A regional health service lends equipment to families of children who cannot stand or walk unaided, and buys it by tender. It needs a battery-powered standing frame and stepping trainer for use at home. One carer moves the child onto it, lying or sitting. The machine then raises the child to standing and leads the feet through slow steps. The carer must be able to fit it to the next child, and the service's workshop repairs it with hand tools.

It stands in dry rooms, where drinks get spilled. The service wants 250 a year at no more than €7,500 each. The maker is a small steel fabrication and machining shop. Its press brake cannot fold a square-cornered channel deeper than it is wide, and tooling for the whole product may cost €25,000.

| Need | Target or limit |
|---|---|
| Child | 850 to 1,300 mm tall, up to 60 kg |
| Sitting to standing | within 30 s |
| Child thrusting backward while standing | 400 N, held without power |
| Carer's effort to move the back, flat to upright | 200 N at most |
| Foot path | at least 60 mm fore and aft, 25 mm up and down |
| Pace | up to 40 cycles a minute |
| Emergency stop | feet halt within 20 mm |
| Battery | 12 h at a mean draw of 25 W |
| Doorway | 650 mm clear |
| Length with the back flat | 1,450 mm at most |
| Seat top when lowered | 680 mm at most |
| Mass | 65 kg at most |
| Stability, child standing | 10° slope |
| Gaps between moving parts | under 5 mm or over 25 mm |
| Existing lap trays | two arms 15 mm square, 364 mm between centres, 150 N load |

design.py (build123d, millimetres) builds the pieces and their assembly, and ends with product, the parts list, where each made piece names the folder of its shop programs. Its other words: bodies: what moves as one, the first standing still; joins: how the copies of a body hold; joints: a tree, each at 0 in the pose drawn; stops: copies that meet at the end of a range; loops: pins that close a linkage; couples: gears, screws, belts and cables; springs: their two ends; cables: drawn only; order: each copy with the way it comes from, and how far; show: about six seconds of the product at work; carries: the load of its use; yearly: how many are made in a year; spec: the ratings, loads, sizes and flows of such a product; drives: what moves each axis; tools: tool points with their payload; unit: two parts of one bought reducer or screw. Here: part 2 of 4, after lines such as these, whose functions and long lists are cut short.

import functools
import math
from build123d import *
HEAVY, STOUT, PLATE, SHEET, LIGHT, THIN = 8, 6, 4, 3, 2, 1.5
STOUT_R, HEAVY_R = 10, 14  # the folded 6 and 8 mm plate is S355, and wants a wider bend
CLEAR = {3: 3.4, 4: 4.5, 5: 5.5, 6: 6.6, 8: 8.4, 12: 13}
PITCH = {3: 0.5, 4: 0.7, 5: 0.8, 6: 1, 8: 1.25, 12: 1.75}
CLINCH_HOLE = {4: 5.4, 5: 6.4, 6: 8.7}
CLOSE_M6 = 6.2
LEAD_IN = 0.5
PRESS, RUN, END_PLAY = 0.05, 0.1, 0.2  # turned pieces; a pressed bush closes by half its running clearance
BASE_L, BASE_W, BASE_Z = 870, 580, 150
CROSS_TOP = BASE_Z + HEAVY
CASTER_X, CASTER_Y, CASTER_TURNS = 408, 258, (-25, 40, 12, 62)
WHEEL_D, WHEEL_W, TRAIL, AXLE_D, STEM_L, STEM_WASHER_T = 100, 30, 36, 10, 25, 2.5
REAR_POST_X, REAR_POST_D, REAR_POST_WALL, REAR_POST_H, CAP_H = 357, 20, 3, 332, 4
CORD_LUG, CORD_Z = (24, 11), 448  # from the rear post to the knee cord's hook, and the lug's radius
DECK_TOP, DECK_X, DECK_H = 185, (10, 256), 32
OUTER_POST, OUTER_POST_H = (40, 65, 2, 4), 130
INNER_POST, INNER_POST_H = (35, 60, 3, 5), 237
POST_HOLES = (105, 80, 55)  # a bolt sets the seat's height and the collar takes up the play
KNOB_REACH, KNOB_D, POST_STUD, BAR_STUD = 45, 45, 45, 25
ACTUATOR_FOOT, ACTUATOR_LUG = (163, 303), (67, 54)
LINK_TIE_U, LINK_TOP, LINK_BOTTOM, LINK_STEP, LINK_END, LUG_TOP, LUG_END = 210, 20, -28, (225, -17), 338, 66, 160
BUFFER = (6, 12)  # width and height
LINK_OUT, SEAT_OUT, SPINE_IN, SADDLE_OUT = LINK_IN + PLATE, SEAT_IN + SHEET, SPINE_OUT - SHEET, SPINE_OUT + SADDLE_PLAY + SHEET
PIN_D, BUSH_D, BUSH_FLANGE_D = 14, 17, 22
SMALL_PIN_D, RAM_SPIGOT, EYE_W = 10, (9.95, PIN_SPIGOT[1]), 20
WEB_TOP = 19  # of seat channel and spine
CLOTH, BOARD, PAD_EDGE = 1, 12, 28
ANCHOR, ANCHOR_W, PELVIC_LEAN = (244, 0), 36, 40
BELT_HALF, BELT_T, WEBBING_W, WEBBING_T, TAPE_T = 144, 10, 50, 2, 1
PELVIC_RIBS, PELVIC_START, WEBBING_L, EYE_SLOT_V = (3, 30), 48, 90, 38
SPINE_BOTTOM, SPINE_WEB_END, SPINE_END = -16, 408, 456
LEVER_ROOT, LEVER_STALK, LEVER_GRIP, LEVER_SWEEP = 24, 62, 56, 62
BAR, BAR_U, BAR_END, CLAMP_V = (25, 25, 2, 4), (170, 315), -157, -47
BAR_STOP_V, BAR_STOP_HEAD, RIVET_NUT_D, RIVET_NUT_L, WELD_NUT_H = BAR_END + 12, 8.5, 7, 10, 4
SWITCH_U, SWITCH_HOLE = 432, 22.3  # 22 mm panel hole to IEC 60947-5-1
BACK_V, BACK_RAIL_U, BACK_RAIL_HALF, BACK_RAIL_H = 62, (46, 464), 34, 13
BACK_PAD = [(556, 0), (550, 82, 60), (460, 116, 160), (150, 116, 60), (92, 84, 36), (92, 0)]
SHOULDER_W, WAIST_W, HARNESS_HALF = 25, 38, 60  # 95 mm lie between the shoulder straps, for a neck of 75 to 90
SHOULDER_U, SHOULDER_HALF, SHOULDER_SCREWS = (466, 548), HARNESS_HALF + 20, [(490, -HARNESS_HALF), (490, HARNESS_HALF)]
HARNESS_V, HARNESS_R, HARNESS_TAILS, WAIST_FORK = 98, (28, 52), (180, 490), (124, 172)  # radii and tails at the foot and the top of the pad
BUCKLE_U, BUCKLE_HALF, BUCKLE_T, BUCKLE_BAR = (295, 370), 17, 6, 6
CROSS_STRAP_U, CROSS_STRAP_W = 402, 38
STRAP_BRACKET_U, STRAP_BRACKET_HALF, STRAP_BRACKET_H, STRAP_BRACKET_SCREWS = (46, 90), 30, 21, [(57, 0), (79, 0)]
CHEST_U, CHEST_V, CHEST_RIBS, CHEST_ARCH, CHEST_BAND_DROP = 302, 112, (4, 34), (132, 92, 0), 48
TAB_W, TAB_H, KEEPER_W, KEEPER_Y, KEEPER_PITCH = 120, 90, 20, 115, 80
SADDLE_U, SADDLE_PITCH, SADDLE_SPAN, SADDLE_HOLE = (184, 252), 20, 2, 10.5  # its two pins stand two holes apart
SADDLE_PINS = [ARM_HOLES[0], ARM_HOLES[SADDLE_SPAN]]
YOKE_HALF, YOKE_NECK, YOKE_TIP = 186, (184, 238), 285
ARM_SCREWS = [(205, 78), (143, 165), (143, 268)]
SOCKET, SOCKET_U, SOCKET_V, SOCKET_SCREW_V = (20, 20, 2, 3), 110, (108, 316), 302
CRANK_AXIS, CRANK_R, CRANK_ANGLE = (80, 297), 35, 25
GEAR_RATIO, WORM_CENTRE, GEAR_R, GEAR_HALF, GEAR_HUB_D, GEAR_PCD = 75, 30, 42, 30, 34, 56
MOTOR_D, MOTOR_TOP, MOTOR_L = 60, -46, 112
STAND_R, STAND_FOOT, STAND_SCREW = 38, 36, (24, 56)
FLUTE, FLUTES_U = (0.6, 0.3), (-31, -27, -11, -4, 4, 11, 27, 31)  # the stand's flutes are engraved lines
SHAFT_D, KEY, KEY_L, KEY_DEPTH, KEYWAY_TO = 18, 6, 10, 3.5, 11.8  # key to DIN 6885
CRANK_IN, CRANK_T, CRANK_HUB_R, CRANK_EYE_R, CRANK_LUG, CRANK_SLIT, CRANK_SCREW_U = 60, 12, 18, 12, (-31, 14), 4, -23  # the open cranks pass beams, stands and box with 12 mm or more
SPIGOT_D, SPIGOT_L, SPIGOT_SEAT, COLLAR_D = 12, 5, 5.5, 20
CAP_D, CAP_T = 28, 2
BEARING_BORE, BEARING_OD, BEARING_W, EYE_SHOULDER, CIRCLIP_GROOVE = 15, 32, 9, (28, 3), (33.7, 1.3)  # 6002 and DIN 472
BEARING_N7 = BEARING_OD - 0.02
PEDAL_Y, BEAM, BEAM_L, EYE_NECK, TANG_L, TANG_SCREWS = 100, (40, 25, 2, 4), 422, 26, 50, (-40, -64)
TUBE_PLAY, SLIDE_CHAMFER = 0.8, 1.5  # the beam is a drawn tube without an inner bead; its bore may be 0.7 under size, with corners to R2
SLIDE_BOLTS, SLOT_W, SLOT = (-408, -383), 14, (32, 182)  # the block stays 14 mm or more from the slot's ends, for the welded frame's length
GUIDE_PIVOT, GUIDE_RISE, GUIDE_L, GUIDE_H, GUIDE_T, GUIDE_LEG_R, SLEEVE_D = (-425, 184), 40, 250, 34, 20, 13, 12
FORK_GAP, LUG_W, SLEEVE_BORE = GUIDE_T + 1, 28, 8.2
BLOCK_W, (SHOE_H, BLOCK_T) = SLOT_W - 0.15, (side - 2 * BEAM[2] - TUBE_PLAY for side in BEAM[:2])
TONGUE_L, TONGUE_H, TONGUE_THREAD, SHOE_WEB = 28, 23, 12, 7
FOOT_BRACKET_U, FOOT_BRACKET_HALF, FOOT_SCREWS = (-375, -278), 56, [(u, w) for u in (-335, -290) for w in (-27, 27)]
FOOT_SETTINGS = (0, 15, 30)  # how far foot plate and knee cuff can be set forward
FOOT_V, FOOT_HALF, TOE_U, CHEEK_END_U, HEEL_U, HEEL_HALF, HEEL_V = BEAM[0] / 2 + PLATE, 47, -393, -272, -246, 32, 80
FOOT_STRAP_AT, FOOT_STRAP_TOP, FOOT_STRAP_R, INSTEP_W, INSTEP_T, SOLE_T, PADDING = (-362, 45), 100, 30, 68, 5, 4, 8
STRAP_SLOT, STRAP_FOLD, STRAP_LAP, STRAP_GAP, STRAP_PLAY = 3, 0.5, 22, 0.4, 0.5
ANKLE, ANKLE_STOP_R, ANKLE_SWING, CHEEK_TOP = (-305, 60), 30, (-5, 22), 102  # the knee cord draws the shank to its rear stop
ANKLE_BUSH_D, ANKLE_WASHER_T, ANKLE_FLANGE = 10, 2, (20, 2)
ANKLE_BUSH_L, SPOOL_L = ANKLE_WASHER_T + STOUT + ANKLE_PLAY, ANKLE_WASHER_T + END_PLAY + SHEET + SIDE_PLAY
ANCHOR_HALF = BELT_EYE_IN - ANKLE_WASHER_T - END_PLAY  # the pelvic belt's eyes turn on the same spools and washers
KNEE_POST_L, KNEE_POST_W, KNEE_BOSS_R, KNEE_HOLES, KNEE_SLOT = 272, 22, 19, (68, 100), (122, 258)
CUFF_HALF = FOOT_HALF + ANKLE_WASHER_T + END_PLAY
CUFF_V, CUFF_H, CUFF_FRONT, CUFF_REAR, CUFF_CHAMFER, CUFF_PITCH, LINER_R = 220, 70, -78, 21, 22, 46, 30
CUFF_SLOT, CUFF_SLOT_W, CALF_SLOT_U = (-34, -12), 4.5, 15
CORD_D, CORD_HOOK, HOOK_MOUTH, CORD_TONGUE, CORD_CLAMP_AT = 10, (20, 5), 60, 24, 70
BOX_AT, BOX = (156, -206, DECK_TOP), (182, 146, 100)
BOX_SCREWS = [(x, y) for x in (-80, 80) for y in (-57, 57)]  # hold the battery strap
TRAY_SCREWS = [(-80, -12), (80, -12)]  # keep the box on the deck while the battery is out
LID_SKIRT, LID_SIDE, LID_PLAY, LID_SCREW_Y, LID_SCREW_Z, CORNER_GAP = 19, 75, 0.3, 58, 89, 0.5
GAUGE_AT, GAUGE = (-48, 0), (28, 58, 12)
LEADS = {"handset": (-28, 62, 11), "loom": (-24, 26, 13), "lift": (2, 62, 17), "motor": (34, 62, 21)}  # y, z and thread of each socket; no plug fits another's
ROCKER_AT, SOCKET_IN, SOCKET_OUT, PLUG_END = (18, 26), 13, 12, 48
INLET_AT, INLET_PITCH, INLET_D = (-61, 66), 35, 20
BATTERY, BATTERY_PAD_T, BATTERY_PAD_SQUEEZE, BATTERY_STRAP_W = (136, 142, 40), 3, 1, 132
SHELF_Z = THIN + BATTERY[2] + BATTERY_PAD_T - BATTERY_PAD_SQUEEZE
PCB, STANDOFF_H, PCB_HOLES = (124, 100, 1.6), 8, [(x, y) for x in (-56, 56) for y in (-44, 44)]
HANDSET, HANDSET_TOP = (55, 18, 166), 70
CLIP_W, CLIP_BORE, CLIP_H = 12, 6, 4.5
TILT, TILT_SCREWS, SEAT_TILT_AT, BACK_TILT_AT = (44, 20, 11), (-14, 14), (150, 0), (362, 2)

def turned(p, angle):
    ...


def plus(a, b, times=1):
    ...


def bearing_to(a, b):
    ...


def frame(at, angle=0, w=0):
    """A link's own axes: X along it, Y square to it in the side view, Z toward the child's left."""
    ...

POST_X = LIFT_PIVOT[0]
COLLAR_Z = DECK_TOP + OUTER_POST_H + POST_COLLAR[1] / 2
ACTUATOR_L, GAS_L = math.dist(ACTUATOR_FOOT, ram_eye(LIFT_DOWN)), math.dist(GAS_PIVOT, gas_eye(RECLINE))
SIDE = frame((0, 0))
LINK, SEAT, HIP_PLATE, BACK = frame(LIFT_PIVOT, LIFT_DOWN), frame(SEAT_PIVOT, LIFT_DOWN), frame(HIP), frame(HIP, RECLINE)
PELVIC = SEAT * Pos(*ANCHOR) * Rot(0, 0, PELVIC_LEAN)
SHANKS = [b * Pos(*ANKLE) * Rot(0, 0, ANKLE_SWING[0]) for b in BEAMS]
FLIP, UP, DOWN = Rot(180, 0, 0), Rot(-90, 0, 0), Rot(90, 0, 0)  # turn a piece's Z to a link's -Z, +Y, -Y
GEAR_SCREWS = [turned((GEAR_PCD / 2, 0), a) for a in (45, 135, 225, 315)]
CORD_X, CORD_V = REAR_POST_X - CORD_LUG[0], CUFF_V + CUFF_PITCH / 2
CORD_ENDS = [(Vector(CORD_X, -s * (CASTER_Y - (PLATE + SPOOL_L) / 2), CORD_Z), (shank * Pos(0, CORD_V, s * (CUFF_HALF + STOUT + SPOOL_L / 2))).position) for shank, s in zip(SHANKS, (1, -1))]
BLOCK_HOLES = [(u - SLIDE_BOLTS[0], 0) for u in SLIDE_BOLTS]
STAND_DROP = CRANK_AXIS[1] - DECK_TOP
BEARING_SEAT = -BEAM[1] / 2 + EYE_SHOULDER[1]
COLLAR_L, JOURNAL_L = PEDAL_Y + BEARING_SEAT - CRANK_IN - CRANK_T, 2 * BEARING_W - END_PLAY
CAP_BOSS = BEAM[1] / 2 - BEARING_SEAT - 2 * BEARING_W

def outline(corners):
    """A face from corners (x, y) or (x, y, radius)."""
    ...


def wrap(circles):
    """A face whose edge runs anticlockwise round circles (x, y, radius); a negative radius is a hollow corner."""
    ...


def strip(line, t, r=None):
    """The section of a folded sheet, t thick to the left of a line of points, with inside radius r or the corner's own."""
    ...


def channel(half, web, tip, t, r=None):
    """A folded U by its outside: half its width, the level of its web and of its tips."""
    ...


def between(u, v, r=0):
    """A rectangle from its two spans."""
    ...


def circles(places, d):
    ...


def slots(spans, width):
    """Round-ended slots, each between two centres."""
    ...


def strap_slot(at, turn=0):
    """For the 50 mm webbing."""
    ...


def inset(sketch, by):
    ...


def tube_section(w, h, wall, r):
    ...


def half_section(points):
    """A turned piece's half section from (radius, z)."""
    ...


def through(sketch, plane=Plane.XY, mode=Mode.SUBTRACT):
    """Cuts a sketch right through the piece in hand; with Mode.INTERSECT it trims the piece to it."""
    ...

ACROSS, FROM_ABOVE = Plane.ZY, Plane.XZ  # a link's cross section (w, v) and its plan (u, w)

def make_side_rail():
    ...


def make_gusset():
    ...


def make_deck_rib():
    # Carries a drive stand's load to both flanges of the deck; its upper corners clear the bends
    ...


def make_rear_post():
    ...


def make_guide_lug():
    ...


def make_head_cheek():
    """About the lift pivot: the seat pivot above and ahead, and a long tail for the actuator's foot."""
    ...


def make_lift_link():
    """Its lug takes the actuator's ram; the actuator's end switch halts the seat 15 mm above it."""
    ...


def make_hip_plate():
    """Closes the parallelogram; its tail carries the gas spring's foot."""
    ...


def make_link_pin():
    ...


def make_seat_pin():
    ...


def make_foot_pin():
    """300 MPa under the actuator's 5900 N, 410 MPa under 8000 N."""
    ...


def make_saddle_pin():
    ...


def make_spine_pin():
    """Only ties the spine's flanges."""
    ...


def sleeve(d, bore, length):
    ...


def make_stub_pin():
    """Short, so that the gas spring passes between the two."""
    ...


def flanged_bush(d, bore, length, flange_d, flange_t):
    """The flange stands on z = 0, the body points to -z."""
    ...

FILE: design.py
def make_waist_strap():
    """From its keeper round the foot of the pad; there it forks, and an arm goes round each of the child's flanks to a buckle's lower bar."""
    foot, turn, high = BACK_PAD[-1][0] - 1, BUCKLE_U[0] + BUCKLE_BAR + 2 * WEBBING_T, HARNESS_V + 2 * WEBBING_T + BUCKLE_T
    (root, spread), inner, outer = WAIST_FORK, HARNESS_HALF - SHOULDER_W / 2, HARNESS_HALF + SHOULDER_W / 2
    side = [(0, WAIST_W / 2), (root, WAIST_W / 2, 6), (spread - 10, outer, 20), (BUCKLE_U[1], outer), (BUCKLE_U[1], inner), (spread + 3, inner, 6)]
    with BuildPart() as strap:
        extrude(strip([(STRAP_BRACKET_U[0], LIGHT), (foot, LIGHT), (foot, HARNESS_V, HARNESS_R[0]), (turn, HARNESS_V), (turn, high), (HARNESS_TAILS[0], high)], WEBBING_T), amount=outer + 1, both=True)
        through(outline([*side, (root + 18, 0, 10), *((u, -w, *corner) for u, w, *corner in side[::-1])]), FROM_ABOVE, Mode.INTERSECT)
        through(circles(STRAP_BRACKET_SCREWS, CLEAR[5]), FROM_ABOVE)
    return strap.part


def make_shoulder_keeper():
    screw, half = SHOULDER_SCREWS[0][0], SHOULDER_HALF - 3 * LIGHT
    with BuildPart() as keeper:
        extrude(between((screw - KEEPER_W / 2, screw + KEEPER_W / 2), (-half, half), 4), amount=LIGHT)
        through(circles(SHOULDER_SCREWS, CLEAR[6]))
    return keeper.part


def make_waist_keeper():
    with BuildPart() as keeper:
        extrude(between((STRAP_BRACKET_U[0] + 2, STRAP_BRACKET_U[1] - 3), (-WAIST_W / 2 - 2, WAIST_W / 2 + 2), 4), amount=LIGHT)
        through(circles(STRAP_BRACKET_SCREWS, CLEAR[5]))
    return keeper.part


def make_chest_tab():
    """Wraps the pad's edge, from the keeper up to the belt."""
    edge = BELT_HALF - KEEPER_Y
    with BuildPart() as tab:
        extrude(ACROSS * strip([(-KEEPER_W / 2, -WEBBING_T), (edge, -WEBBING_T), (edge, TAB_H)], WEBBING_T), amount=TAB_W / 2, both=True)
        through(circles([(-KEEPER_PITCH / 2, 0), (KEEPER_PITCH / 2, 0)], CLEAR[6]), FROM_ABOVE)
    return tab.part


def make_tab_keeper():
    with BuildPart() as keeper:
        extrude(between((-TAB_W / 2, TAB_W / 2), (-KEEPER_W / 2, KEEPER_W / 2), 4), amount=LIGHT)
        through(circles([(-KEEPER_PITCH / 2, 0), (KEEPER_PITCH / 2, 0)], CLEAR[6]))
    return keeper.part


def make_arm_saddle():
    """Short enough to climb two holes between the back bars."""
    with BuildPart() as saddle:
        extrude(ACROSS * channel(SADDLE_OUT, WEB_TOP + SHEET, SPINE_BOTTOM, SHEET), amount=SPINE_END, both=True)
        through(between(SADDLE_U, (SPINE_BOTTOM, 40), 5), mode=Mode.INTERSECT)
        through(circles(SADDLE_PINS, SADDLE_HOLE))
    return saddle.part


def make_arm_yoke():
    """300 N at an arm's tip twists its neck with 100 MPa; sideways it bears 590 N."""
    low = SOCKET_U + SOCKET[0] / 2
    with BuildPart() as yoke:
        extrude(ACROSS * channel(YOKE_HALF, WEB_TOP + SHEET, YOKE_TIP, HEAVY, HEAVY_R), amount=SPINE_END, both=True)
        through(outline([(YOKE_NECK[0], 0), (YOKE_NECK[1], 0), (YOKE_NECK[1], 72, 30), (154, 170, 40), (154, YOKE_TIP, 10), (low, YOKE_TIP, 2), (low, 130, 10), (YOKE_NECK[0], 58, 20)]), mode=Mode.INTERSECT)
        through(circles(ARM_SCREWS, CLEAR[6]))
    return yoke.part


def make_tray_socket():
    """Takes a 15 mm square arm of the lift-off tray; its ends are deburred, and too wide to hold a child's finger."""
    with BuildPart() as socket:
        extrude(tube_section(*SOCKET), amount=SOCKET_V[1] - SOCKET_V[0])
        extrude(Plane.YZ * circles([(0, SOCKET_SCREW_V - SOCKET_V[0])], CLEAR[5]), amount=-SOCKET[0], mode=Mode.SUBTRACT)
    return socket.part


# ================================================================ stepping drive
def stand_flutes():
    """Each from over the bend to under the round top."""
    return [((u, 3 * PLATE - STAND_DROP), (u, math.sqrt((STAND_R - 3) ** 2 - u ** 2))) for u in FLUTES_U]


def make_drive_stand():
    with BuildPart() as stand:
        extrude(ACROSS * strip([(0, STAND_R), (0, -STAND_DROP), (STAND_FOOT, -STAND_DROP)], PLATE, PLATE + 1), amount=STAND_R, both=True)
        through(outline([(-STAND_R, -STAND_DROP), (STAND_R, -STAND_DROP), (STAND_R, STAND_R, STAND_R), (-STAND_R, STAND_R, STAND_R)]), mode=Mode.INTERSECT)
        through(circles([(0, 0)], GEAR_HUB_D + 0.2))
        through(circles(GEAR_SCREWS, CLEAR[6]))
        through(circles([(s * STAND_SCREW[0], STAND_SCREW[1] - GEAR_HALF) for s in (-1, 1)], CLEAR[6]), FROM_ABOVE)
        extrude(Plane.XY.offset(PLATE) * slots(stand_flutes(), FLUTE[0]), amount=-FLUTE[1], mode=Mode.SUBTRACT)
    return stand.part


def crank_outline():
    with BuildSketch() as side:
        add(wrap([(0, 0, CRANK_HUB_R), (CRANK_R, 0, CRANK_EYE_R)]))
        add(between((CRANK_LUG[0], 0), (-CRANK_LUG[1], CRANK_LUG[1]), 3))
        fillet([v for v in side.vertices() if -CRANK_HUB_R < v.X < -CRANK_HUB_R / 2], 6)
    return side.sketch


def make_crank():
    """The keyway lies square to the throw, so that one piece serves both sides, half a turn apart."""
    screw = Plane.XZ * Pos(CRANK_SCREW_U, CRANK_T / 2)
    with BuildPart() as crank:
        extrude(crank_outline(), amount=CRANK_T)
        through(circles([(0, 0)], SHAFT_D))
        through(circles([(CRANK_R, 0)], CLEAR[8]))
        extrude(Plane.XY.offset(CRANK_T) * circles([(CRANK_R, 0)], SPIGOT_D), amount=-SPIGOT_SEAT, mode=Mode.SUBTRACT)
        through(between((-KEY / 2, KEY / 2), (0, KEYWAY_TO)))
        through(between((CRANK_LUG[0], 0), (-CRANK_SLIT / 2, CRANK_SLIT / 2)))
        extrude(screw * circles([(0, 0)], 6), amount=CRANK_HUB_R, mode=Mode.SUBTRACT)
        extrude(screw * circles([(0, 0)], CLEAR[6]), amount=-CRANK_HUB_R, mode=Mode.SUBTRACT)
    return crank.part


def make_crank_pin():
    """Hollow: one bolt draws cap, bearings, pin and crank together."""
    spigot, journal, top = (SPIGOT_D - RUN) / 2, BEARING_BORE / 2, COLLAR_L + JOURNAL_L
    with BuildPart() as pin:
        revolve(half_section([(0, -SPIGOT_L), (spigot - LEAD_IN, -SPIGOT_L), (spigot, LEAD_IN - SPIGOT_L), (spigot, 0), (COLLAR_D / 2, 0), (COLLAR_D / 2, COLLAR_L), (journal, COLLAR_L),
                              (journal, top - LEAD_IN), (journal - LEAD_IN, top), (0, top)]))
        through(circles([(0, 0)], CLEAR[8]))
    return pin.part


def make_pin_cap():
    return flanged_bush(COLLAR_D, CLEAR[8], CAP_BOSS, CAP_D, CAP_T)


def eye_outline():
    r, tang = BEAM[0] / 2, BEAM[0] / 2 - BEAM[3]  # the tang is clear of the tube's corners
    side = [(r, r, r), (8 - EYE_NECK, r, 6), (2 - EYE_NECK, tang, 7), (-EYE_NECK - TANG_L, tang, 3)]
    return outline(side + [(u, -v, corner) for u, v, corner in side[::-1]])


def make_beam_eye():
    """Holds the crank pin's bearings; its tang is screwed into the beam."""
    side, wall = BEAM[1] / 2, BEAM[2]
    tang = between((-2 * EYE_NECK - TANG_L, -EYE_NECK), (-BEAM[0], BEAM[0]))
    with BuildPart() as eye:
        extrude(eye_outline(), amount=side, both=True)
        extrude(Plane.XY.offset(side) * tang, amount=-wall - TUBE_PLAY, mode=Mode.SUBTRACT)
        extrude(Plane.XY.offset(-side) * tang, amount=wall, mode=Mode.SUBTRACT)
        through(circles([(0, 0)], EYE_SHOULDER[0]))
        extrude(Plane.XY.offset(BEARING_SEAT) * circles([(0, 0)], BEARING_N7), amount=BEAM[1], mode=Mode.SUBTRACT)
        extrude(Plane.XY.offset(BEARING_SEAT + 2 * BEARING_W) * circles([(0, 0)], CIRCLIP_GROOVE[0]), amount=CIRCLIP_GROOVE[1], mode=Mode.SUBTRACT)
        through(circles([(u, 0) for u in TANG_SCREWS], 6))
    return eye.part


def make_pedal_beam():
    with BuildPart() as beam:
        extrude(Plane.YZ.offset(-BEAM_L) * tube_section(*BEAM), amount=BEAM_L - EYE_NECK)
        through(circles([(u, 0) for u in SLIDE_BOLTS], CLOSE_M6))
        extrude(circles([(u, 0) for u in TANG_SCREWS], CLEAR[6]), amount=-BEAM[1], mode=Mode.SUBTRACT)
    return beam.part


def guide_outline():
    r, low, high = GUIDE_LEG_R, GUIDE_RISE - GUIDE_H / 2, GUIDE_RISE + GUIDE_H / 2
    root = GUIDE_L - TONGUE_L - 4
    tongue = [(root - 15, GUIDE_H / 2), (root, TONGUE_H / 2, 8), (GUIDE_L, TONGUE_H / 2, 7)]
    below, above = ([(u, GUIDE_RISE + side * v, *more) for u, v, *more in tongue] for side in (-1, 1))
    return outline([(-r, -r, r), (r, -r, r), (r, low, 10), *below, *above[::-1], (-r, high, 20)])


def make_guide():
    """Chamfered like its shoe, so that it clears the corners of the beam's bore."""
    with BuildPart() as guide:
        extrude(Plane.XY.offset(-GUIDE_T / 2) * guide_outline(), amount=GUIDE_T)
        chamfer(guide.edges().filter_by(Plane.XY), SLIDE_CHAMFER)
        through(slots([((SLOT[0], GUIDE_RISE), (SLOT[1], GUIDE_RISE))], SLOT_W))
        through(circles([(0, 0)], SLEEVE_D))
        extrude(Plane.YZ.offset(GUIDE_L) * circles([(GUIDE_RISE, 0)], 5), amount=-TONGUE_THREAD, mode=Mode.SUBTRACT)
        extrude(Plane.YZ.offset(GUIDE_L) * circles([(GUIDE_RISE, 0)], 5 - PITCH[5]), amount=-TONGUE_THREAD - 3 * PITCH[5], mode=Mode.SUBTRACT)
    return guide.part


def shoe_outline():
    out, jaw = SHOE_H / 2, (TONGUE_H + RUN) / 2
    side = [(SHOE_WEB, out, 3), (-TONGUE_L, out, 2), (-TONGUE_L, jaw), (0, jaw, 6.5)]
    return outline(side + [(u, -v, *more) for u, v, *more in side[::-1]])


def make_guide_shoe():
    # Bears inside the beam, 85 mm or more from the slide block, so that the slide doesn't cock
    with BuildPart() as shoe:
        extrude(shoe_outline(), amount=BLOCK_T / 2, both=True)
        with BuildSketch(Plane.YZ) as section:
            Rectangle(SHOE_H, BLOCK_T)
            chamfer(section.vertices(), SLIDE_CHAMFER)
        extrude(amount=2 * TONGUE_L, both=True, mode=Mode.INTERSECT)
        through(circles([(0, 0)], CLEAR[5]), Plane.YZ)
    return shoe.part


def make_slide_block():
    # Runs in the guide's slot and keeps the beam on it
    with BuildPart() as block:
        extrude(slots([BLOCK_HOLES], BLOCK_W), amount=BLOCK_T / 2, both=True)
        through(circles(BLOCK_HOLES, CLOSE_M6))
    return block.part


def make_guide_sleeve():
    return sleeve(SLEEVE_D - RUN, SLEEVE_BORE, FORK_GAP)


# ================================================================ feet and knees
def make_foot_bracket():
    """Its slots set the width of the stance, and their rows the depth of foot and knee."""
    with BuildPart() as bracket:
        extrude(between(FOOT_BRACKET_U, (-FOOT_BRACKET_HALF, FOOT_BRACKET_HALF), 6), amount=PLATE)
        through(slots([((u - ahead, w * 0.8), (u - ahead, w * 1.7)) for u, w in FOOT_SCREWS for ahead in FOOT_SETTINGS], CLEAR[6]))
    return bracket.part


def make_foot_plate():
    """The knee post's stop runs in the arc above the ankle, and meets both its ends."""
    spare = 0.2
    back, forward = (a + s * math.degrees(spare / ANKLE_STOP_R) for a, s in zip(ANKLE_SWING, (1, -1)))
    slot_v = FOOT_STRAP_AT[1] + STRAP_FOLD - STRAP_SLOT / 2
    with BuildSketch() as arc:
        SlotArc(Edge.make_three_point_arc(*(plus(ANKLE, turned((0, ANKLE_STOP_R), a)) for a in (back, (back + forward) / 2, forward))), ANKLE_BUSH_D - RUN + 2 * spare)
    with BuildPart() as foot:
        extrude(ACROSS * channel(FOOT_HALF, FOOT_V, CHEEK_TOP, SHEET), amount=BEAM_L, both=True)
        through(outline([(TOE_U, 0), (CHEEK_END_U, 0), (CHEEK_END_U, 62, 12), (ANKLE[0] + 14, CHEEK_TOP, 12), (ANKLE[0] - 26, CHEEK_TOP, 12), (ANKLE[0] - 28, 70, 6), (TOE_U, 54, 8)]), mode=Mode.INTERSECT)
        extrude(strip([(CHEEK_END_U, FOOT_V), (HEEL_U, FOOT_V), (HEEL_U, HEEL_V)], SHEET), amount=HEEL_HALF, both=True)
        fillet(foot.edges().filter_by(Axis.X).filter_by_position(Axis.X, HEEL_U - SHEET, HEEL_U).group_by(Axis.Y)[-1], 10)
        through(circles([ANKLE], CLOSE_M6))
        through(arc.sketch)
        through(strap_slot((FOOT_STRAP_AT[0], slot_v)))
        through(circles(FOOT_SCREWS, CLEAR[6]), FROM_ABOVE)
    return foot.part


def make_sole():
    with BuildPart() as sole:
        extrude(between((TOE_U + 2, CHEEK_END_U), (10 - FOOT_HALF, FOOT_HALF - 10), 4), amount=SOLE_T)
        through(circles(FOOT_SCREWS, 13))
    return sole.part


def make_heel_pad():
    with BuildPart() as pad:
        extrude(between((-HEEL_HALF, HEEL_HALF), (FOOT_V + 10, HEEL_V), 10), amount=PADDING)
    return pad.part


def make_foot_strap():
    """Over the instep, out through both slots, and back over the top, where its ends lap by hook and loop."""
    inner, outer, slot, layer = FOOT_HALF - SHEET, FOOT_HALF, FOOT_STRAP_AT[1], WEBBING_T + STRAP_GAP
    top, first, fold, r = FOOT_STRAP_TOP, FOOT_STRAP_TOP + STRAP_GAP, STRAP_FOLD, FOOT_STRAP_R
    with BuildPart() as strap:
        extrude(ACROSS * strip([(-STRAP_LAP, first + layer), (outer, first + layer, r - 6), (outer, slot, fold), (inner, slot, fold), (inner, top, r),
                                (-inner, top, r), (-inner, slot, fold), (-outer, slot, fold), (-outer, first, r - 6), (STRAP_LAP, first)], WEBBING_T), amount=WEBBING_W / 2, both=True)
        extrude(ACROSS * between((-STRAP_LAP, STRAP_LAP), (first, first + layer)), amount=WEBBING_W / 2, both=True)
    return strap.part


def make_instep_pad():
    with BuildPart() as pad:
        extrude(ACROSS * channel(FOOT_HALF - SHEET - WEBBING_T, FOOT_STRAP_TOP - WEBBING_T, FOOT_STRAP_AT[1] + 10, INSTEP_T, FOOT_STRAP_R - INSTEP_T), amount=INSTEP_W / 2, both=True)
    return pad.part


def make_knee_post():
    """About the ankle; its first hole carries the stop."""
    with BuildPart() as post:
        with BuildSketch() as side:
            add(slots([((0, 0), (0, KNEE_POST_L - KNEE_POST_W / 2))], KNEE_POST_W))
            Circle(KNEE_BOSS_R)
            fillet([v for v in side.vertices() if 0 < v.Y < KNEE_BOSS_R], 20)
        extrude(amount=STOUT)
        through(circles([(0, 0)], ANKLE_BUSH_D + 0.2))
        through(circles([(0, ANKLE_STOP_R)], CLOSE_M6))
        through(circles([(0, v) for v in KNEE_HOLES], 8.5))
        through(slots([((0, KNEE_SLOT[0]), (0, KNEE_SLOT[1]))], CLEAR[6]))
    return post.part


def make_spool():
    """Bolted tight: the shank's stop in the foot plate's arc, the peg for each hook of a knee cord, and the pivot of each belt eye."""
    return flanged_bush(ANKLE_BUSH_D - RUN, CLOSE_M6, SPOOL_L, *ANKLE_FLANGE)


def make_ankle_bush():
    return flanged_bush(ANKLE_BUSH_D - RUN, CLOSE_M6, ANKLE_BUSH_L, *ANKLE_FLANGE)


def make_knee_cuff():
    """Bears on the front of the knee. It is set up and down on the posts, and forward with the foot plate; its vent slots are too narrow for the bolts."""
    half, front, c = CUFF_HALF, CUFF_FRONT, CUFF_CHAMFER
    with BuildPart() as cuff:
        extrude(FROM_ABOVE * strip([(CUFF_REAR, half), (front + c, half), (front, half - c), (front, c - half), (front + c, -half), (CUFF_REAR, -half)], SHEET), amount=CUFF_H / 2, both=True)
        through(between((front - 20, CUFF_REAR), (-CUFF_H / 2, CUFF_H / 2), 6), mode=Mode.INTERSECT)
        through(circles([(0, -CUFF_PITCH / 2), (0, CUFF_PITCH / 2)], CLEAR[6]))
        through(slots([((CUFF_SLOT[0], v), (CUFF_SLOT[1], v)) for v in (-CUFF_PITCH / 2, CUFF_PITCH / 2)], CUFF_SLOT_W))
        through(strap_slot((CALF_SLOT_U, 0), 90))
    return cuff.part


def make_cuff_liner():
    half, front = CUFF_HALF - SHEET, CUFF_FRONT + SHEET
    with BuildPart() as liner:
        extrude(FROM_ABOVE * strip([(-12, half), (front, half), (front, -half), (-12, -half)], PADDING, LINER_R), amount=CUFF_H / 2, both=True)
    return liner.part


def make_calf_strap():
    """Through both of the cuff's slots and back; its ends lap by hook and loop."""
    half, front, first = CUFF_HALF, CALF_SLOT_U + STRAP_SLOT / 2 - STRAP_FOLD, CUFF_REAR + STRAP_FOLD
    second = first + WEBBING_T + STRAP_GAP
    with BuildPart() as strap:
        extrude(FROM_ABOVE * strip([(first, 2 * STRAP_LAP), (first, -half), (front, -half), (front, half), (second, half), (second, -2 * STRAP_LAP)], WEBBING_T, STRAP_FOLD), amount=WEBBING_W / 2, both=True)
        extrude(FROM_ABOVE * between((first, second), (-2 * STRAP_LAP, 2 * STRAP_LAP)), amount=WEBBING_W / 2, both=True)
    return strap.part


# ================================================================ control box
def make_box_tray():
    x, y, z = BOX[0] / 2, BOX[1] / 2, BOX[2]
    flat_x, flat_y, relief = x - 2 * THIN, y - 2 * THIN, 4 * THIN
    end = x - CORNER_GAP  # the side walls stop short, so that only the springy end walls meet the lid's skirts
    with BuildPart() as tray:
        extrude(Plane.YZ * channel(y, 0, z, THIN), amount=x, both=True)
        through(outline([(-flat_x + 1, -1), (flat_x - 1, -1), (flat_x - 1, relief), (end, relief), (end, z - 2, 3), (-end, z - 2, 3), (-end, relief), (-flat_x + 1, relief)]), Plane.XZ, Mode.INTERSECT)
        extrude(Plane.XZ * channel(x, 0, z - 2, THIN), amount=flat_y - 1, both=True)
        for s in (1, -1):  # the end walls close the corners
            extrude(Plane.XZ * between((s * (x - THIN), s * x), (relief, z - 2)), amount=y - THIN - CORNER_GAP, both=True)
        through(circles(BOX_SCREWS + TRAY_SCREWS, CLEAR[5]))
        through(circles([(-LID_SCREW_Y, LID_SCREW_Z), (LID_SCREW_Y, LID_SCREW_Z)], CLINCH_HOLE[4]), Plane.YZ)
        for *at, d in LEADS.values():
            extrude(Plane.YZ * circles([tuple(at)], d + 0.2), amount=BOX[0], mode=Mode.SUBTRACT)
        extrude(Plane.YZ * Pos(*ROCKER_AT) * between((-9.6, 9.6), (-6.45, 6.45)), amount=BOX[0], mode=Mode.SUBTRACT)
        extrude(Plane.XZ.offset(flat_y) * between((-BOX[0], INLET_AT[0] + INLET_PITCH / 2 + 7), (INLET_AT[1] - INLET_D / 2 - 3, 2 * z), 3), amount=y, mode=Mode.SUBTRACT)  # the inlet lifts out here
    return tray.part


def make_box_lid():
    """Shut on top and skirted all round against drips. The deep side carries the charge inlet, so that nothing overhangs the battery once the lid is off."""
    x, y, z = BOX[0] / 2 + THIN, BOX[1] / 2 + LID_PLAY + THIN, BOX[2] + THIN
    flat_x, flat_y, relief = x - 2 * THIN, y - 2 * THIN, z - 4 * THIN
    with BuildPart() as lid:
        extrude(Plane.YZ * strip([(y, BOX[2] - LID_SKIRT), (y, z), (-y, z), (-y, BOX[2] - LID_SIDE)], THIN), amount=x, both=True)
        through(outline([(-x, 0), (x, 0), (x, relief), (flat_x - 1, relief), (flat_x - 1, z + 1), (1 - flat_x, z + 1), (1 - flat_x, relief), (-x, relief)]), Plane.XZ, Mode.INTERSECT)
        extrude(Plane.XZ * channel(x, z, BOX[2] - LID_SKIRT, THIN), amount=flat_y - 1, both=True)
        for s in (1, -1):
            extrude(Plane.XZ * between((s * (x - THIN), s * x), (BOX[2] - LID_SKIRT, relief)), amount=y - THIN - CORNER_GAP, both=True)
        through(circles([(-LID_SCREW_Y, LID_SCREW_Z), (LID_SCREW_Y, LID_SCREW_Z)], CLEAR[4]), Plane.YZ)
        through(Pos(*GAUGE_AT) * between(*((-side / 2 - 0.2, side / 2 + 0.2) for side in GAUGE[:2]), 1))
        extrude(Plane.XZ * circles([INLET_AT], INLET_D + 0.4), amount=BOX[1], mode=Mode.SUBTRACT)
        extrude(Plane.XZ * circles([plus(INLET_AT, (INLET_PITCH / 2, 0), s) for s in (-1, 1)], CLEAR[3]), amount=BOX[1], mode=Mode.SUBTRACT)
    return lid.part

def make_battery_strap():
    # Holds the battery down and carries the board; its four feet lift out past the sockets and the switch
    leg, toe = BATTERY[0] / 2 + 0.5, BOX[0] / 2 - 2 * THIN - 0.5
    with BuildPart() as strap:
        extrude(Plane.XZ * strip([(-toe, THIN), (-leg, THIN), (-leg, SHELF_Z), (leg, SHELF_Z), (leg, THIN), (toe, THIN)], THIN), amount=BATTERY_STRAP_W / 2, both=True)
        through(between((9 - BOX_SCREWS[-1][1], BOX_SCREWS[-1][1] - 9), (-10, SHELF_Z - 10), 3), Plane.YZ)
        through(circles(BOX_SCREWS, CLEAR[5]))
        through(circles(PCB_HOLES, 4.2))
    return strap.part


def make_battery_pad():
    with BuildPart() as pad:
        extrude(between((-48, 48), (-52, 52), 4), amount=BATTERY_PAD_T)
    return pad.part


def make_control_board():
    with BuildPart() as board:
        extrude(between((-PCB[0] / 2, PCB[0] / 2), (-PCB[1] / 2, PCB[1] / 2)), amount=PCB[2])
        through(circles(PCB_HOLES, 3.2))
    return board.part


# ================================================================ bought units
def rod(plane, d, span, mode=Mode.ADD, at=(0, 0)):
    """Adds a round bar, square to a plane, to the piece in hand."""
    extrude(plane.offset(span[0]) * circles([at], d), amount=span[1] - span[0], mode=mode)


def make_caster_stem():
    with BuildPart() as stem:
        rod(Plane.XY, 20, (BASE_Z - 34, BASE_Z - 6))
        rod(Plane.XY, 46, (BASE_Z - 6, BASE_Z))
        rod(Plane.XY, 12, (BASE_Z, BASE_Z + STEM_L))
    return stem.part


@functools.cache
def make_caster_fork():
    axle, top = Plane(Plane.XZ * Pos(TRAIL, WHEEL_D / 2)), BASE_Z - 6.1
    with BuildPart() as fork:
        extrude(Plane.XZ * outline([(-22, 127, 6), (-22, 90, 40), (32, 20, 20), (62, 50, 20), (34, 92, 10), (84, 94, 6), (80, 120, 14), (40, 127, 20)]), amount=WHEEL_W / 2 + 7, both=True)
        flanks = fork.faces().sort_by(Axis.Y)
        fillet([*flanks[0].edges(), *flanks[-1].edges()], 4)
        rod(Plane.XY, 50, (112, top))
        revolve(half_section([(24.2, 129), (26, 129), (26, 130), (24.2, 130)]), mode=Mode.SUBTRACT)  # the seam of the swivel's cap
        for side in (1, -1):  # the ends of the brake's two pins
            extrude(Plane.XZ.offset(side * (WHEEL_W / 2 + 7)) * circles([(46, 108), (72, 104)], 3), amount=-side, mode=Mode.SUBTRACT)
        rod(Plane.XY, 20.1, (BASE_Z - 34.1, top), Mode.SUBTRACT)
        rod(axle, WHEEL_D + 6, (-WHEEL_W / 2 - 0.5, WHEEL_W / 2 + 0.5), Mode.SUBTRACT)
        rod(axle, AXLE_D, (-WHEEL_W / 2 - 1, WHEEL_W / 2 + 1))
    return fork.part


def make_caster_pedal():
    with BuildPart() as pedal:
        extrude(Plane.XZ * outline([(52, 116), (84, 106, 5), (116, 106, 5), (116, 117, 4), (94, 118, 10), (78, 129, 14), (52, 129, 3)]), amount=14, both=True)
        add(make_caster_fork(), mode=Mode.SUBTRACT)
    return pedal.part


def make_caster_wheel():
    half, rim = WHEEL_W / 2, WHEEL_D / 2 - 7
    with BuildPart() as wheel:
        revolve(half_section([(AXLE_D / 2 + 0.05, 0), (rim, 0), (rim, half), (rim - 2, half), (rim - 2.5, half - 1), (rim - 3, half), (rim - 5, half), (rim - 7, half - 2), (26, half - 2), (24, half), (AXLE_D / 2 + 0.05, half)]))
        mirror(about=Plane.XY)
    return wheel.part


def make_caster_tyre():
    half, rim = WHEEL_W / 2 - 1, WHEEL_D / 2 - 7
    with BuildPart() as tyre:
        revolve(half_section([(rim, -half), (WHEEL_D / 2, -half, 6), (WHEEL_D / 2, half, 6), (rim, half)]))
    return tyre.part


def ribbed_plug(outside, wall, deep=12):
    """Drawn as fitted, with its ribs squeezed by the tube."""
    with BuildPart() as plug:
        extrude(outside, amount=CAP_H)
        fillet(plug.faces().sort_by(Axis.Z)[-1].edges(), 2)
        extrude(inset(outside, wall + 0.6), amount=-deep)
        for k in (1, 2, 3):
            extrude(Plane.XY.offset(k * (1 - deep) / 3) * inset(outside, wall - 0.02), amount=0.8)
        extrude(Plane.XY.offset(CAP_H - 1.5) * inset(outside, wall + 1.8), amount=-deep - CAP_H, mode=Mode.SUBTRACT)
    return plug.part


def make_post_cap():
    return ribbed_plug(circles([(0, 0)], REAR_POST_D), REAR_POST_WALL)


def tube_plug(tube, deep):
    w, h, wall, r = tube
    return ribbed_plug(between((-w / 2, w / 2), (-h / 2, h / 2), r), wall, deep)


def make_post_plug():
    return tube_plug(INNER_POST, 12)


def make_bar_plug():
    return tube_plug(BAR, 8)


def eye(at, radius=13, pin=PIN_D):
    """Adds a clevis eye to the piece in hand."""
    extrude(circles([(at, 0)], 2 * radius), amount=EYE_W / 2, both=True)
    through(circles([(at, 0)], pin + 0.1))


def make_actuator_body():
    """Foot, gear case, outer tube and lead screw."""
    with BuildPart() as body:
        extrude(Plane.YZ.offset(14) * slots([((-2, 0), (-37, 0))], 40), amount=24)
        fillet(body.faces().sort_by(Axis.X)[0].edges(), 3)
        extrude(between((0, 14), (-9, 9)), amount=EYE_W / 2, both=True)
        eye(0)
        extrude(Plane.YZ.offset(38) * between((-14, 14), (-15, 15), 9), amount=155)
        rod(Plane.YZ, 18.2, (46, 193), Mode.SUBTRACT)
        rod(Plane.YZ, 10, (46, 180))
        add(make_actuator_motor(), mode=Mode.SUBTRACT)
    return body.part


def make_actuator_motor():
    # Its square flange is shut in the gear case
    with BuildPart() as motor:
        rod(Plane.YZ, 38, (38, 130), at=(-36, 0))
        fillet(motor.faces().sort_by(Axis.X)[-1].edges(), 2)
        rod(Plane.YZ, 20, (35, 38), at=(-36, 0))
        extrude(Plane.YZ.offset(32) * between((-49, -23), (-13, 13)), amount=3)
    return motor.part


def make_actuator_ram():
    with BuildPart() as ram:
        rod(Plane.YZ, 18, (47, ACTUATOR_L))
        rod(Plane.YZ, 10.2, (47, 190), Mode.SUBTRACT)
        eye(ACTUATOR_L)
    return ram.part


def make_gas_cylinder():
    with BuildPart() as cylinder:
        rod(Plane.YZ, 28, (18, 180))
        fillet(cylinder.edges().filter_by(GeomType.CIRCLE), 3)
        rod(Plane.YZ, 14, (0, 18))
        rod(Plane.YZ, 14.1, (60, 180), Mode.SUBTRACT)
        eye(0, 12)
    return cylinder.part


def make_gas_rod():
    """With the release head and the lever's stalk; the lever is pressed 16 degrees down, away from the spine."""
    with BuildPart() as piston:
        rod(Plane.YZ, 14, (75, GAS_L - 32))
        extrude(between((GAS_L - 32, GAS_L), (-8, 8)), amount=EYE_W / 2, both=True)
        eye(GAS_L, 9, SMALL_PIN_D)
        rod(lever_plane(), 5, (0, LEVER_STALK))
        with Locations(grip_plane().origin):
            Sphere(3)
        rod(grip_plane(), 5, (0, 8))
    return piston.part


def lever_plane():
    return Plane(origin=(GAS_L - LEVER_ROOT, 0, 0), x_dir=(0, 0, 1), z_dir=(*turned((0, -1), -16), 0))


def grip_plane():
    """Cranked to the left, so that the hand is beside the spine and 25 mm clear of the bar's collar when the back is flat."""
    return Plane(lever_plane().offset(LEVER_STALK).location * Rot(0, LEVER_SWEEP, 0))


def make_lever_grip():
    with BuildPart() as grip:
        with Locations(grip_plane().location):
            add(revolved([(0, 8), (4.5, 8), (8, LEVER_GRIP, 7), (0, LEVER_GRIP)]))
    return grip.part


def revolved(points):
    with BuildPart() as knob:
        revolve(half_section(points))
    return knob.part


WORM = Plane(origin=(-WORM_CENTRE, 0, 0), z_dir=(0, 1, 0))


def make_gear_case():
    with BuildPart() as case:
        rod(Plane.XY, 2 * GEAR_R, (-GEAR_HALF, GEAR_HALF))
        fillet(case.edges().filter_by(GeomType.CIRCLE), 3)
        rod(Plane.XY, GEAR_HUB_D, (-GEAR_HALF - 22, GEAR_HALF + 22))
        rod(WORM, 32, (MOTOR_TOP, 30))
        rod(WORM, MOTOR_D, (MOTOR_TOP, MOTOR_TOP + 8))
        rod(Plane.XY, 52, (-9, 9), Mode.SUBTRACT)
        rod(WORM, 15, (MOTOR_TOP, 16), Mode.SUBTRACT)
        rod(WORM, 8.1, (16, 26), Mode.SUBTRACT)
        through(circles([(0, 0)], SHAFT_D + 0.1))
        for side in (1, -1):
            extrude(Plane.XY.offset(side * GEAR_HALF) * circles(GEAR_SCREWS, 6), amount=-side * 15, mode=Mode.SUBTRACT)
    return case.part


def make_motor_can():
    end = MOTOR_TOP - MOTOR_L
    with BuildPart() as can:
        rod(WORM, MOTOR_D, (end, MOTOR_TOP))
        fillet(can.faces().sort_by(Axis.Y)[0].edges(), 5)
        rod(WORM, 41, (end + 14, MOTOR_TOP - 8), Mode.SUBTRACT)
        rod(WORM, 8.1, (end + 4, MOTOR_TOP), Mode.SUBTRACT)
    return can.part


def make_motor_rotor():
    """Armature, commutator and worm on one shaft."""
    end = MOTOR_TOP - MOTOR_L
    with BuildPart() as rotor:
        rod(WORM, 8, (end + 4.2, 25.8))
        rod(WORM, 20, (end + 15, end + 34))
        rod(WORM, 40, (end + 34, MOTOR_TOP - 9))
        rod(WORM, 13, (-15, 15))
    return rotor.part


def make_output_shaft():
    """With the worm wheel."""
    with BuildPart() as shaft:
        rod(Plane.XY, SHAFT_D, (-CRANK_IN - CRANK_T, CRANK_IN + CRANK_T))
        chamfer(shaft.edges().filter_by(GeomType.CIRCLE), LEAD_IN)
        rod(Plane.XY, 46, (-8.9, 8.9))
        for side in (1, -1):
            extrude(Plane.XY.offset(side * CRANK_IN) * between((-KEY / 2, KEY / 2), (SHAFT_D / 2 - KEY_DEPTH, SHAFT_D)), amount=side * KEY_L, mode=Mode.SUBTRACT)
    return shaft.part


def make_key():
    with BuildPart() as key:
        extrude(between((-KEY / 2, KEY / 2), (0, KEY)), amount=KEY_L)
    return key.part


def make_circlip():
    with BuildPart() as clip:
        add(washer(28.5, CIRCLIP_GROOVE[0], 1.2))
        through(between((0, BEARING_OD), (-3, 3)))
    return clip.part


def star_knob(stud):
    with BuildPart() as knob:
        with BuildSketch(Plane.XY.offset(12)) as star:
            Circle(KNOB_D / 2)
            with PolarLocations(KNOB_D / 2 + 3, 7):
                Circle(6.5, mode=Mode.SUBTRACT)
            fillet(star.vertices(), 3)
        extrude(amount=15)
        fillet(knob.faces().sort_by(Axis.Z)[-1].edges(), 2)
        rod(Plane.XY, 18, (0, 12))
        rod(Plane.XY, 8, (-stud, 0))
    return knob.part


def make_thumb_screw():
    with BuildPart() as screw:
        rod(Plane.XY, 14, (0, 6))
        rod(Plane.XY, 5, (-10, 0))
    return screw.part


def make_stop_switch():
    with BuildPart() as body:
        extrude(between((-22, 22), (-21, 21), 4), amount=8)
        rod(Plane.XY, 22, (-22, 0))
    return body.part


def make_stop_paddle():
    with BuildPart() as paddle:
        extrude(Plane.XZ * outline([(-22, 8), (28, 8, 3), (28, 56, 6), (6, 58, 6), (-20, 38, 6)]), amount=21, both=True)
        extrude(Plane.YZ.offset(28) * between((-12, 12), (26, 38), 3), amount=-8, mode=Mode.SUBTRACT)
    return paddle.part


def make_handset():
    """About the top of the post's cap; the cup on its back hangs it there."""
    half, face = HANDSET[0] / 2, REAR_POST_D / 2 + 3
    with BuildPart() as handset:
        extrude(Plane.XZ.offset(face) * outline([(1 - half, HANDSET_TOP - HANDSET[2], 24), (half - 1, HANDSET_TOP - HANDSET[2], 24), (half, HANDSET_TOP, 6), (-half, HANDSET_TOP, 6)]), amount=HANDSET[1])
        fillet(handset.faces().sort_by(Axis.Y)[0].edges(), 4)
        for seam in (32, -52):
            extrude(Plane.XZ.offset(face + HANDSET[1]) * between((-half, half), (seam - 0.5, seam + 0.5)), amount=-0.8, mode=Mode.SUBTRACT)
        rod(Plane.XY, 2 * face + 2, (-30, 3))
        rod(Plane.XY, REAR_POST_D + 0.3, (-30, 0), Mode.SUBTRACT)
        rod(Plane.XY, 8, (HANDSET_TOP - HANDSET[2] - 12, HANDSET_TOP - HANDSET[2] + 2), at=(0, -face - HANDSET[1] / 2))
    return handset.part


def handset_key(width, height):
    with BuildPart() as key:
        extrude(slots([((height / 2 - width / 2, 0), (width / 2 - height / 2, 0))], height), amount=1.5)
    return key.part


def make_battery():
    with BuildPart() as pack:
        extrude(between((-BATTERY[0] / 2, BATTERY[0] / 2), (-BATTERY[1] / 2, BATTERY[1] / 2), 5), amount=BATTERY[2])
        fillet(pack.edges().filter_by(Plane.XY), 4)
    return pack.part


def make_cable_clip():
    """The cable runs along X."""
    with BuildPart() as clip:
        extrude(between((-CLIP_W / 2, CLIP_W / 2), (-CLIP_W / 2, CLIP_W / 2), 2), amount=1.2)
        rod(Plane.YZ, CLIP_BORE + 2.4, (-3, 3), at=(0, CLIP_H))
        through(circles([(0, CLIP_H)], CLIP_BORE), Plane.YZ)
        through(between((-1.5, 1.5), (CLIP_H, 3 * CLIP_H)), Plane.YZ)
    return clip.part


def make_tilt_switch():
    """The loom runs in at one end and on at the other."""
    with BuildPart() as switch:
        extrude(between((-TILT[0] / 2, TILT[0] / 2), (-TILT[1] / 2, TILT[1] / 2), 2), amount=TILT[2])
        through(circles([(u, 0) for u in TILT_SCREWS], 4))
    return switch.part


def make_battery_gauge():
    x, y = GAUGE[0] / 2, GAUGE[1] / 2
    with BuildPart() as gauge:
        extrude(between((-x - 5, x + 5), (-y - 5, y + 5), 3), amount=4)
        extrude(Plane.XY.offset(4) * between((2 - x, x - 2), (4 - y, y - 4), 1), amount=-0.6, mode=Mode.SUBTRACT)
        extrude(between((-x, x), (-y, y), 1), amount=-GAUGE[2])
    return gauge.part


def panel_socket(d):
    """Goes in from inside with its pigtail on; z = 0 is the wall's outer face."""
    return revolved([(0, -SOCKET_IN), (d / 2 - 1, -SOCKET_IN), (d / 2 - 1, -THIN - 2), (d / 2 + 3, -THIN - 2), (d / 2 + 3, -THIN), (d / 2, -THIN), (d / 2, SOCKET_OUT), (0, SOCKET_OUT)])


def cable_plug(d):
    r = d / 2
    return revolved([(0, SOCKET_OUT), (r, SOCKET_OUT), (r, 5), (r + 3, 5), (r + 3, 19), (r + 1, 20), (r + 1, 34), (r, 36), (4.5, PLUG_END), (0, PLUG_END)])


def make_harness_buckle():
    """A squeeze on its two sides parts it."""
    (low, high), slot = BUCKLE_U, SHOULDER_W / 2 + STRAP_PLAY
    with BuildPart() as buckle:
        extrude(between(BUCKLE_U, (-BUCKLE_HALF, BUCKLE_HALF), 4), amount=BUCKLE_T)
        extrude(between((low + 3 * BUCKLE_BAR, high - 3 * BUCKLE_BAR), (-BUCKLE_HALF, BUCKLE_HALF), 4), amount=11)
        fillet(buckle.faces().sort_by(Axis.Z)[-1].edges(), 2)
        through(circles([((low + high) / 2, s * (BUCKLE_HALF + 8)) for s in (1, -1)], 24))
        for u in (low + BUCKLE_BAR, high - 2 * BUCKLE_BAR):
            through(between((u, u + BUCKLE_BAR), (-slot, slot)))
    return buckle.part


def make_cross_strap():
    """Its two sliders grip the shoulder straps and set it on the breastbone; a clip in the middle parts it."""
    slot, wall = SHOULDER_W / 2 + STRAP_PLAY, 2
    with BuildPart() as strap:
        extrude(ACROSS * between((-HARNESS_HALF, HARNESS_HALF), (WEBBING_T, 2 * WEBBING_T)), amount=CROSS_STRAP_W / 2, both=True)
        extrude(ACROSS * between((-24, 24), (-1, 8), 3), amount=CROSS_STRAP_W / 2 + 3, both=True)
        for _, w in SHOULDER_SCREWS:
            extrude(ACROSS * between((w - slot - wall, w + slot + wall), (-wall, WEBBING_T + wall + 1), 1.5), amount=CROSS_STRAP_W / 2 + 3, both=True)
            through(between((w - slot, w + slot), (0, WEBBING_T)), ACROSS)
    return strap.part


def make_lug_buffer():
    # Fills the gap over the lug, and gives way to a finger
    with BuildPart() as buffer:
        extrude(between((ACTUATOR_LUG[0], LUG_END - 4), (LUG_TOP, LUG_TOP + BUFFER[1])), amount=BUFFER[0] / 2, both=True)
        fillet(buffer.edges().filter_by(Axis.X).group_by(Axis.Y)[-1], 2.5)
    return buffer.part


def knee_cord(rear, front):
    """From its rear hook along X to the front one, with the clamp that sets its length. The hooks lift off their spools without a tool."""
    span, aside = math.hypot(front.X - rear.X, front.Z - rear.Z), rear.Y - front.Y
    start, end = Vector(CORD_TONGUE, 0, 0), Vector(span - CORD_TONGUE, 0, aside)
    along, length = Plane(origin=start, z_dir=end - start), (end - start).length
    with BuildPart() as cord:
        rod(along, CORD_D, (0, length))
        for first, last, d in ((-2, 18, 12), (length - 18, length + 2, 12), (length - CORD_CLAMP_AT, length - CORD_CLAMP_AT + 16, 17)):
            rod(along, d, (first, last))
        for at, tip, z, mouth in ((0, start.X, 0, HOOK_MOUTH), (span, end.X, aside, 180 - HOOK_MOUTH)):
            extrude(Plane.XY.offset(z) * wrap([(at, 0, CORD_HOOK[0] / 2), (tip, 0, 4)]), amount=CORD_HOOK[1] / 2, both=True)
            through(slots([((at, 0), plus((at, 0), turned((CORD_HOOK[0], 0), mouth)))], ANKLE_BUSH_D))
    return cord.part


def make_charge_inlet():
    with BuildPart() as inlet:
        extrude(wrap([(-INLET_PITCH / 2, 0, 5), (0, -1, 12), (INLET_PITCH / 2, 0, 5), (0, 1, 12)]), amount=2.5)
        rod(Plane.XY, INLET_D, (-18, 0))
        extrude(Plane.XY.offset(2.5) * circles([turned((0, 4), a) for a in (0, 120, 240)], 8), amount=-12, mode=Mode.SUBTRACT)
        through(circles([(-INLET_PITCH / 2, 0), (INLET_PITCH / 2, 0)], 3))
    return inlet.part


# ================================================================ standard parts
BUTTON_HEAD = {3: (5.7, 1.65, 2), 4: (7.6, 2.2, 2.5), 5: (9.5, 2.75, 3), 6: (10.5, 3.3, 4), 8: (14, 4.4, 5)}  # head, height, key


def hexagon(across):
    with BuildSketch() as section:
        RegularPolygon(across / 2, 6, major_radius=False)
    return section.sketch


@functools.cache
def button_screw(d, length):
    head, high, key = BUTTON_HEAD[d]
    with BuildPart() as screw:
        revolve(half_section([(0, -length), (d / 2, -length), (d / 2, 0), (head / 2, 0), (head / 2, high * 0.55, high * 0.6), (key * 0.6, high), (0, high)]))
        extrude(Plane.XY.offset(high) * hexagon(key), amount=-high * 0.6, mode=Mode.SUBTRACT)
    return screw.part


@functools.cache
def flange_screw(d, length):
    """A button head on a flange, to ISO 7380-2."""
    with BuildPart() as screw:
        add(button_screw(d, length))
        rod(Plane.XY, *{6: (13.6, (0, 1.2)), 8: (17.8, (0, 1.5))}[d])
    return screw.part


@functools.cache
def cap_screw(d, length, head, key):
    with BuildPart() as screw:
        rod(Plane.XY, d, (-length, 0))
        rod(Plane.XY, head, (0, d))
        extrude(Plane.XY.offset(d) * hexagon(key), amount=-d * 0.55, mode=Mode.SUBTRACT)
    return screw.part


@functools.cache
def nut(d, across, high, collar=0):
    with BuildPart() as piece:
        extrude(hexagon(across), amount=high)
        if collar:
            rod(Plane.XY, across * 0.94, (high, high + collar))
        through(circles([(0, 0)], d))
    return piece.part


def dome_nut():
    with BuildPart() as piece:
        extrude(hexagon(18), amount=9.6)
        revolve(half_section([(0, 9.6), (8.55, 9.6), (8.55, 24, 8.5), (0, 24)]))
        rod(Plane.XY, 12, (0, 14.4), Mode.SUBTRACT)
    return piece.part


@functools.cache
def washer(bore, d, t):
    with BuildPart() as ring:
        rod(Plane.XY, d, (0, t))
        through(circles([(0, 0)], bore))
    return ring.part


@functools.cache
def collar_nut(d, shank, shank_l, body, body_l):
    """A clinch nut or T-nut: the body stands on z = 0, the shank goes into the hole."""
    with BuildPart() as piece:
        rod(Plane.XY, shank, (-shank_l, 0))
        rod(Plane.XY, body, (0, body_l))
        through(circles([(0, 0)], d))
    return piece.part


def bearing_outer():
    """With its two seals."""
    seal, ring, r = 10.25, 13.4, BEARING_OD / 2
    return revolved([(ring, 0), (r, 0), (r, BEARING_W), (ring, BEARING_W), (ring, BEARING_W - 0.3), (seal, BEARING_W - 0.3), (seal, 0.3), (ring, 0.3)])


def rocker_switch():
    with BuildPart() as piece:
        extrude(between((-10.5, 10.5), (-7.5, 7.5)), amount=2)
        extrude(between((-9.5, 9.5), (-6.35, 6.35)), amount=-11)
        extrude(between((-3.9, 3.9), (-2.4, 2.4)), amount=-17.1)
        extrude(Plane.XZ * outline([(-8.3, 2), (8.3, 2), (8.3, 5), (-8.3, 3)]), amount=5, both=True)
    return piece.part


# ================================================================ assembly
def pair(link, at, w):
    """Left, then right: places w to each side of a link's middle, Z pointing outward."""
    return [link * Pos(*at, w), link * Pos(*at, -w) * FLIP]


def plates(link, w, t, at=(0, 0)):
    """Left, then right: two flat pieces with their inner faces w from a link's middle."""
    return [link * Pos(*at, w), link * Pos(*at, -w - t)]


def on_face(link, v, places, way=UP):
    """Places (u, w) on a link's face at level v."""
    return [link * Pos(u, v, w) * way for u, w in places]


BOX_FLOOR = Pos(*BOX_AT)
BOX_REAR, BOX_FRONT = (BOX_FLOOR * Rot(0, 0, a) * Plane.YZ.offset(BOX[0] / 2).location for a in (0, 180))
LID_SIDE_FACE = BOX_FLOOR * Plane.XZ.offset(BOX[1] / 2 + LID_PLAY + THIN).location
LEAD_SOCKETS = {name: BOX_REAR * Pos(y, z) for name, (y, z, _) in LEADS.items()}
LEAD_D = {name: d for name, (*_, d) in LEADS.items()}
PCB_AT = BOX_FLOOR * Pos(0, 0, SHELF_Z + STANDOFF_H)
HANDSET_AT = Pos(REAR_POST_X, -CASTER_Y, CROSS_TOP + REAR_POST_H + CAP_H)
KEYPAD = HANDSET_AT * Plane.XZ.offset(REAR_POST_D / 2 + 3 + HANDSET[1]).location
POST_CLAMP = Pos(POST_X, 0, COLLAR_Z) * Rot(0, 180, 0)
POST_BOLT = pair(SIDE, (POST_X, DECK_TOP + POST_HOLES[0]), OUTER_POST[1] / 2)
BAR_CLAMPS = [BACK * Pos(u, CLAMP_V) * UP for u in BAR_U]
BARS = [BACK * Pos(u, BAR_END) * Rot(0, turn, 0) * UP for u, turn in zip(BAR_U, (0, 180))]
SOCKETS = [BACK * Pos(SOCKET_U, SOCKET_V[0], s * (YOKE_HALF - HEAVY / 2)) * UP for s in (1, -1)]
BAR_STOPS = [p * Plane.YZ.offset(BAR[0] / 2).location * Pos(0, BAR_STOP_V - BAR_END) for p in BARS]
TRAY_CLAMPS = [p * Pos(-SOCKET[0] / 2, 0, SOCKET_SCREW_V - SOCKET_V[0]) * Rot(0, -90, 0) for p in SOCKETS]
STOP_AT = BACK * Pos(SWITCH_U, SPINE_BOTTOM - SHEET) * DOWN
PAD_TOP = CLOTH + BOARD
CRANK_OUT = CRANK_IN + CRANK_T
# Clips keep the cables off the cranks and out of the linkage; the loom slides in them when the post is raised
DECK_CLIPS = [Pos(x, y, DECK_TOP) * Rot(0, 0, turn) for x, y, turn in ((235, -50, 140), (110, 80, 180), (235, -100, 180), (165, -45, 135))]
POST_CLIPS = [Plane(origin=(POST_X + OUTER_POST[0] / 2, 20, DECK_TOP + z), x_dir=(0, 0, 1), z_dir=(1, 0, 0)).location for z in (55, 105)]
SEAT_CLIPS = [SEAT * Pos(u, 2, -SEAT_OUT) * FLIP for u in (65, 235)]
SPINE_CLIP = BACK * Pos(145, -6, -SPINE_IN) * Rot(0, 0, 25)
SEAT_TILT, BACK_TILT = SEAT * Pos(*SEAT_TILT_AT, -SEAT_OUT) * FLIP, BACK * Pos(*BACK_TILT_AT, -SPINE_IN)
PELVIC_BELT, CHEST_BELT, BACK_FACE = PELVIC * Pos(0, PELVIC_START) * UP, BACK * Pos(CHEST_U, CHEST_V) * UP, BACK * Pos(0, BACK_V)
ANKLE_STOPS = [p * FLIP for s in SHANKS for p in pair(s, (0, ANKLE_STOP_R), CUFF_HALF - SPOOL_L)]
CUFF_BOLTS = [p for k, s in enumerate(SHANKS) for p in (*pair(s, (0, CUFF_V - CUFF_PITCH / 2), CUFF_HALF), pair(s, (0, CORD_V), CUFF_HALF)[1 - k])]
KNEE_PEGS = [pair(s, (0, CORD_V), CUFF_HALF + STOUT + SPOOL_L)[k] for k, s in enumerate(SHANKS)]
BELT_PIVOTS = pair(SEAT, ANCHOR, ANCHOR_HALF + SPOOL_L)
POST_PEGS = [p * FLIP for p in pair(SIDE, (CORD_X, CORD_Z), CASTER_Y - PLATE / 2 - SPOOL_L)]
CORDS = [frame((rear.X, rear.Z), bearing_to((rear.X, rear.Z), (front.X, front.Z)), -rear.Y) for rear, front in CORD_ENDS]

if __name__ == "__main__":
    side_rail, deck_rib, gusset, rear_post, guide_lug, post_cap = make_side_rail(), make_deck_rib(), make_gusset(), make_rear_post(), make_guide_lug(), make_post_cap()
    caster_stem, caster_fork, caster_pedal, caster_wheel, caster_tyre = make_caster_stem(), make_caster_fork(), make_caster_pedal(), make_caster_wheel(), make_caster_tyre()
    head_cheek, lift_link, hip_plate = make_head_cheek(), make_lift_link(), make_hip_plate()
    link_pin, seat_pin, foot_pin, spine_pin, stub_pin, saddle_pin = make_link_pin(), make_seat_pin(), make_foot_pin(), make_spine_pin(), make_stub_pin(), make_saddle_pin()
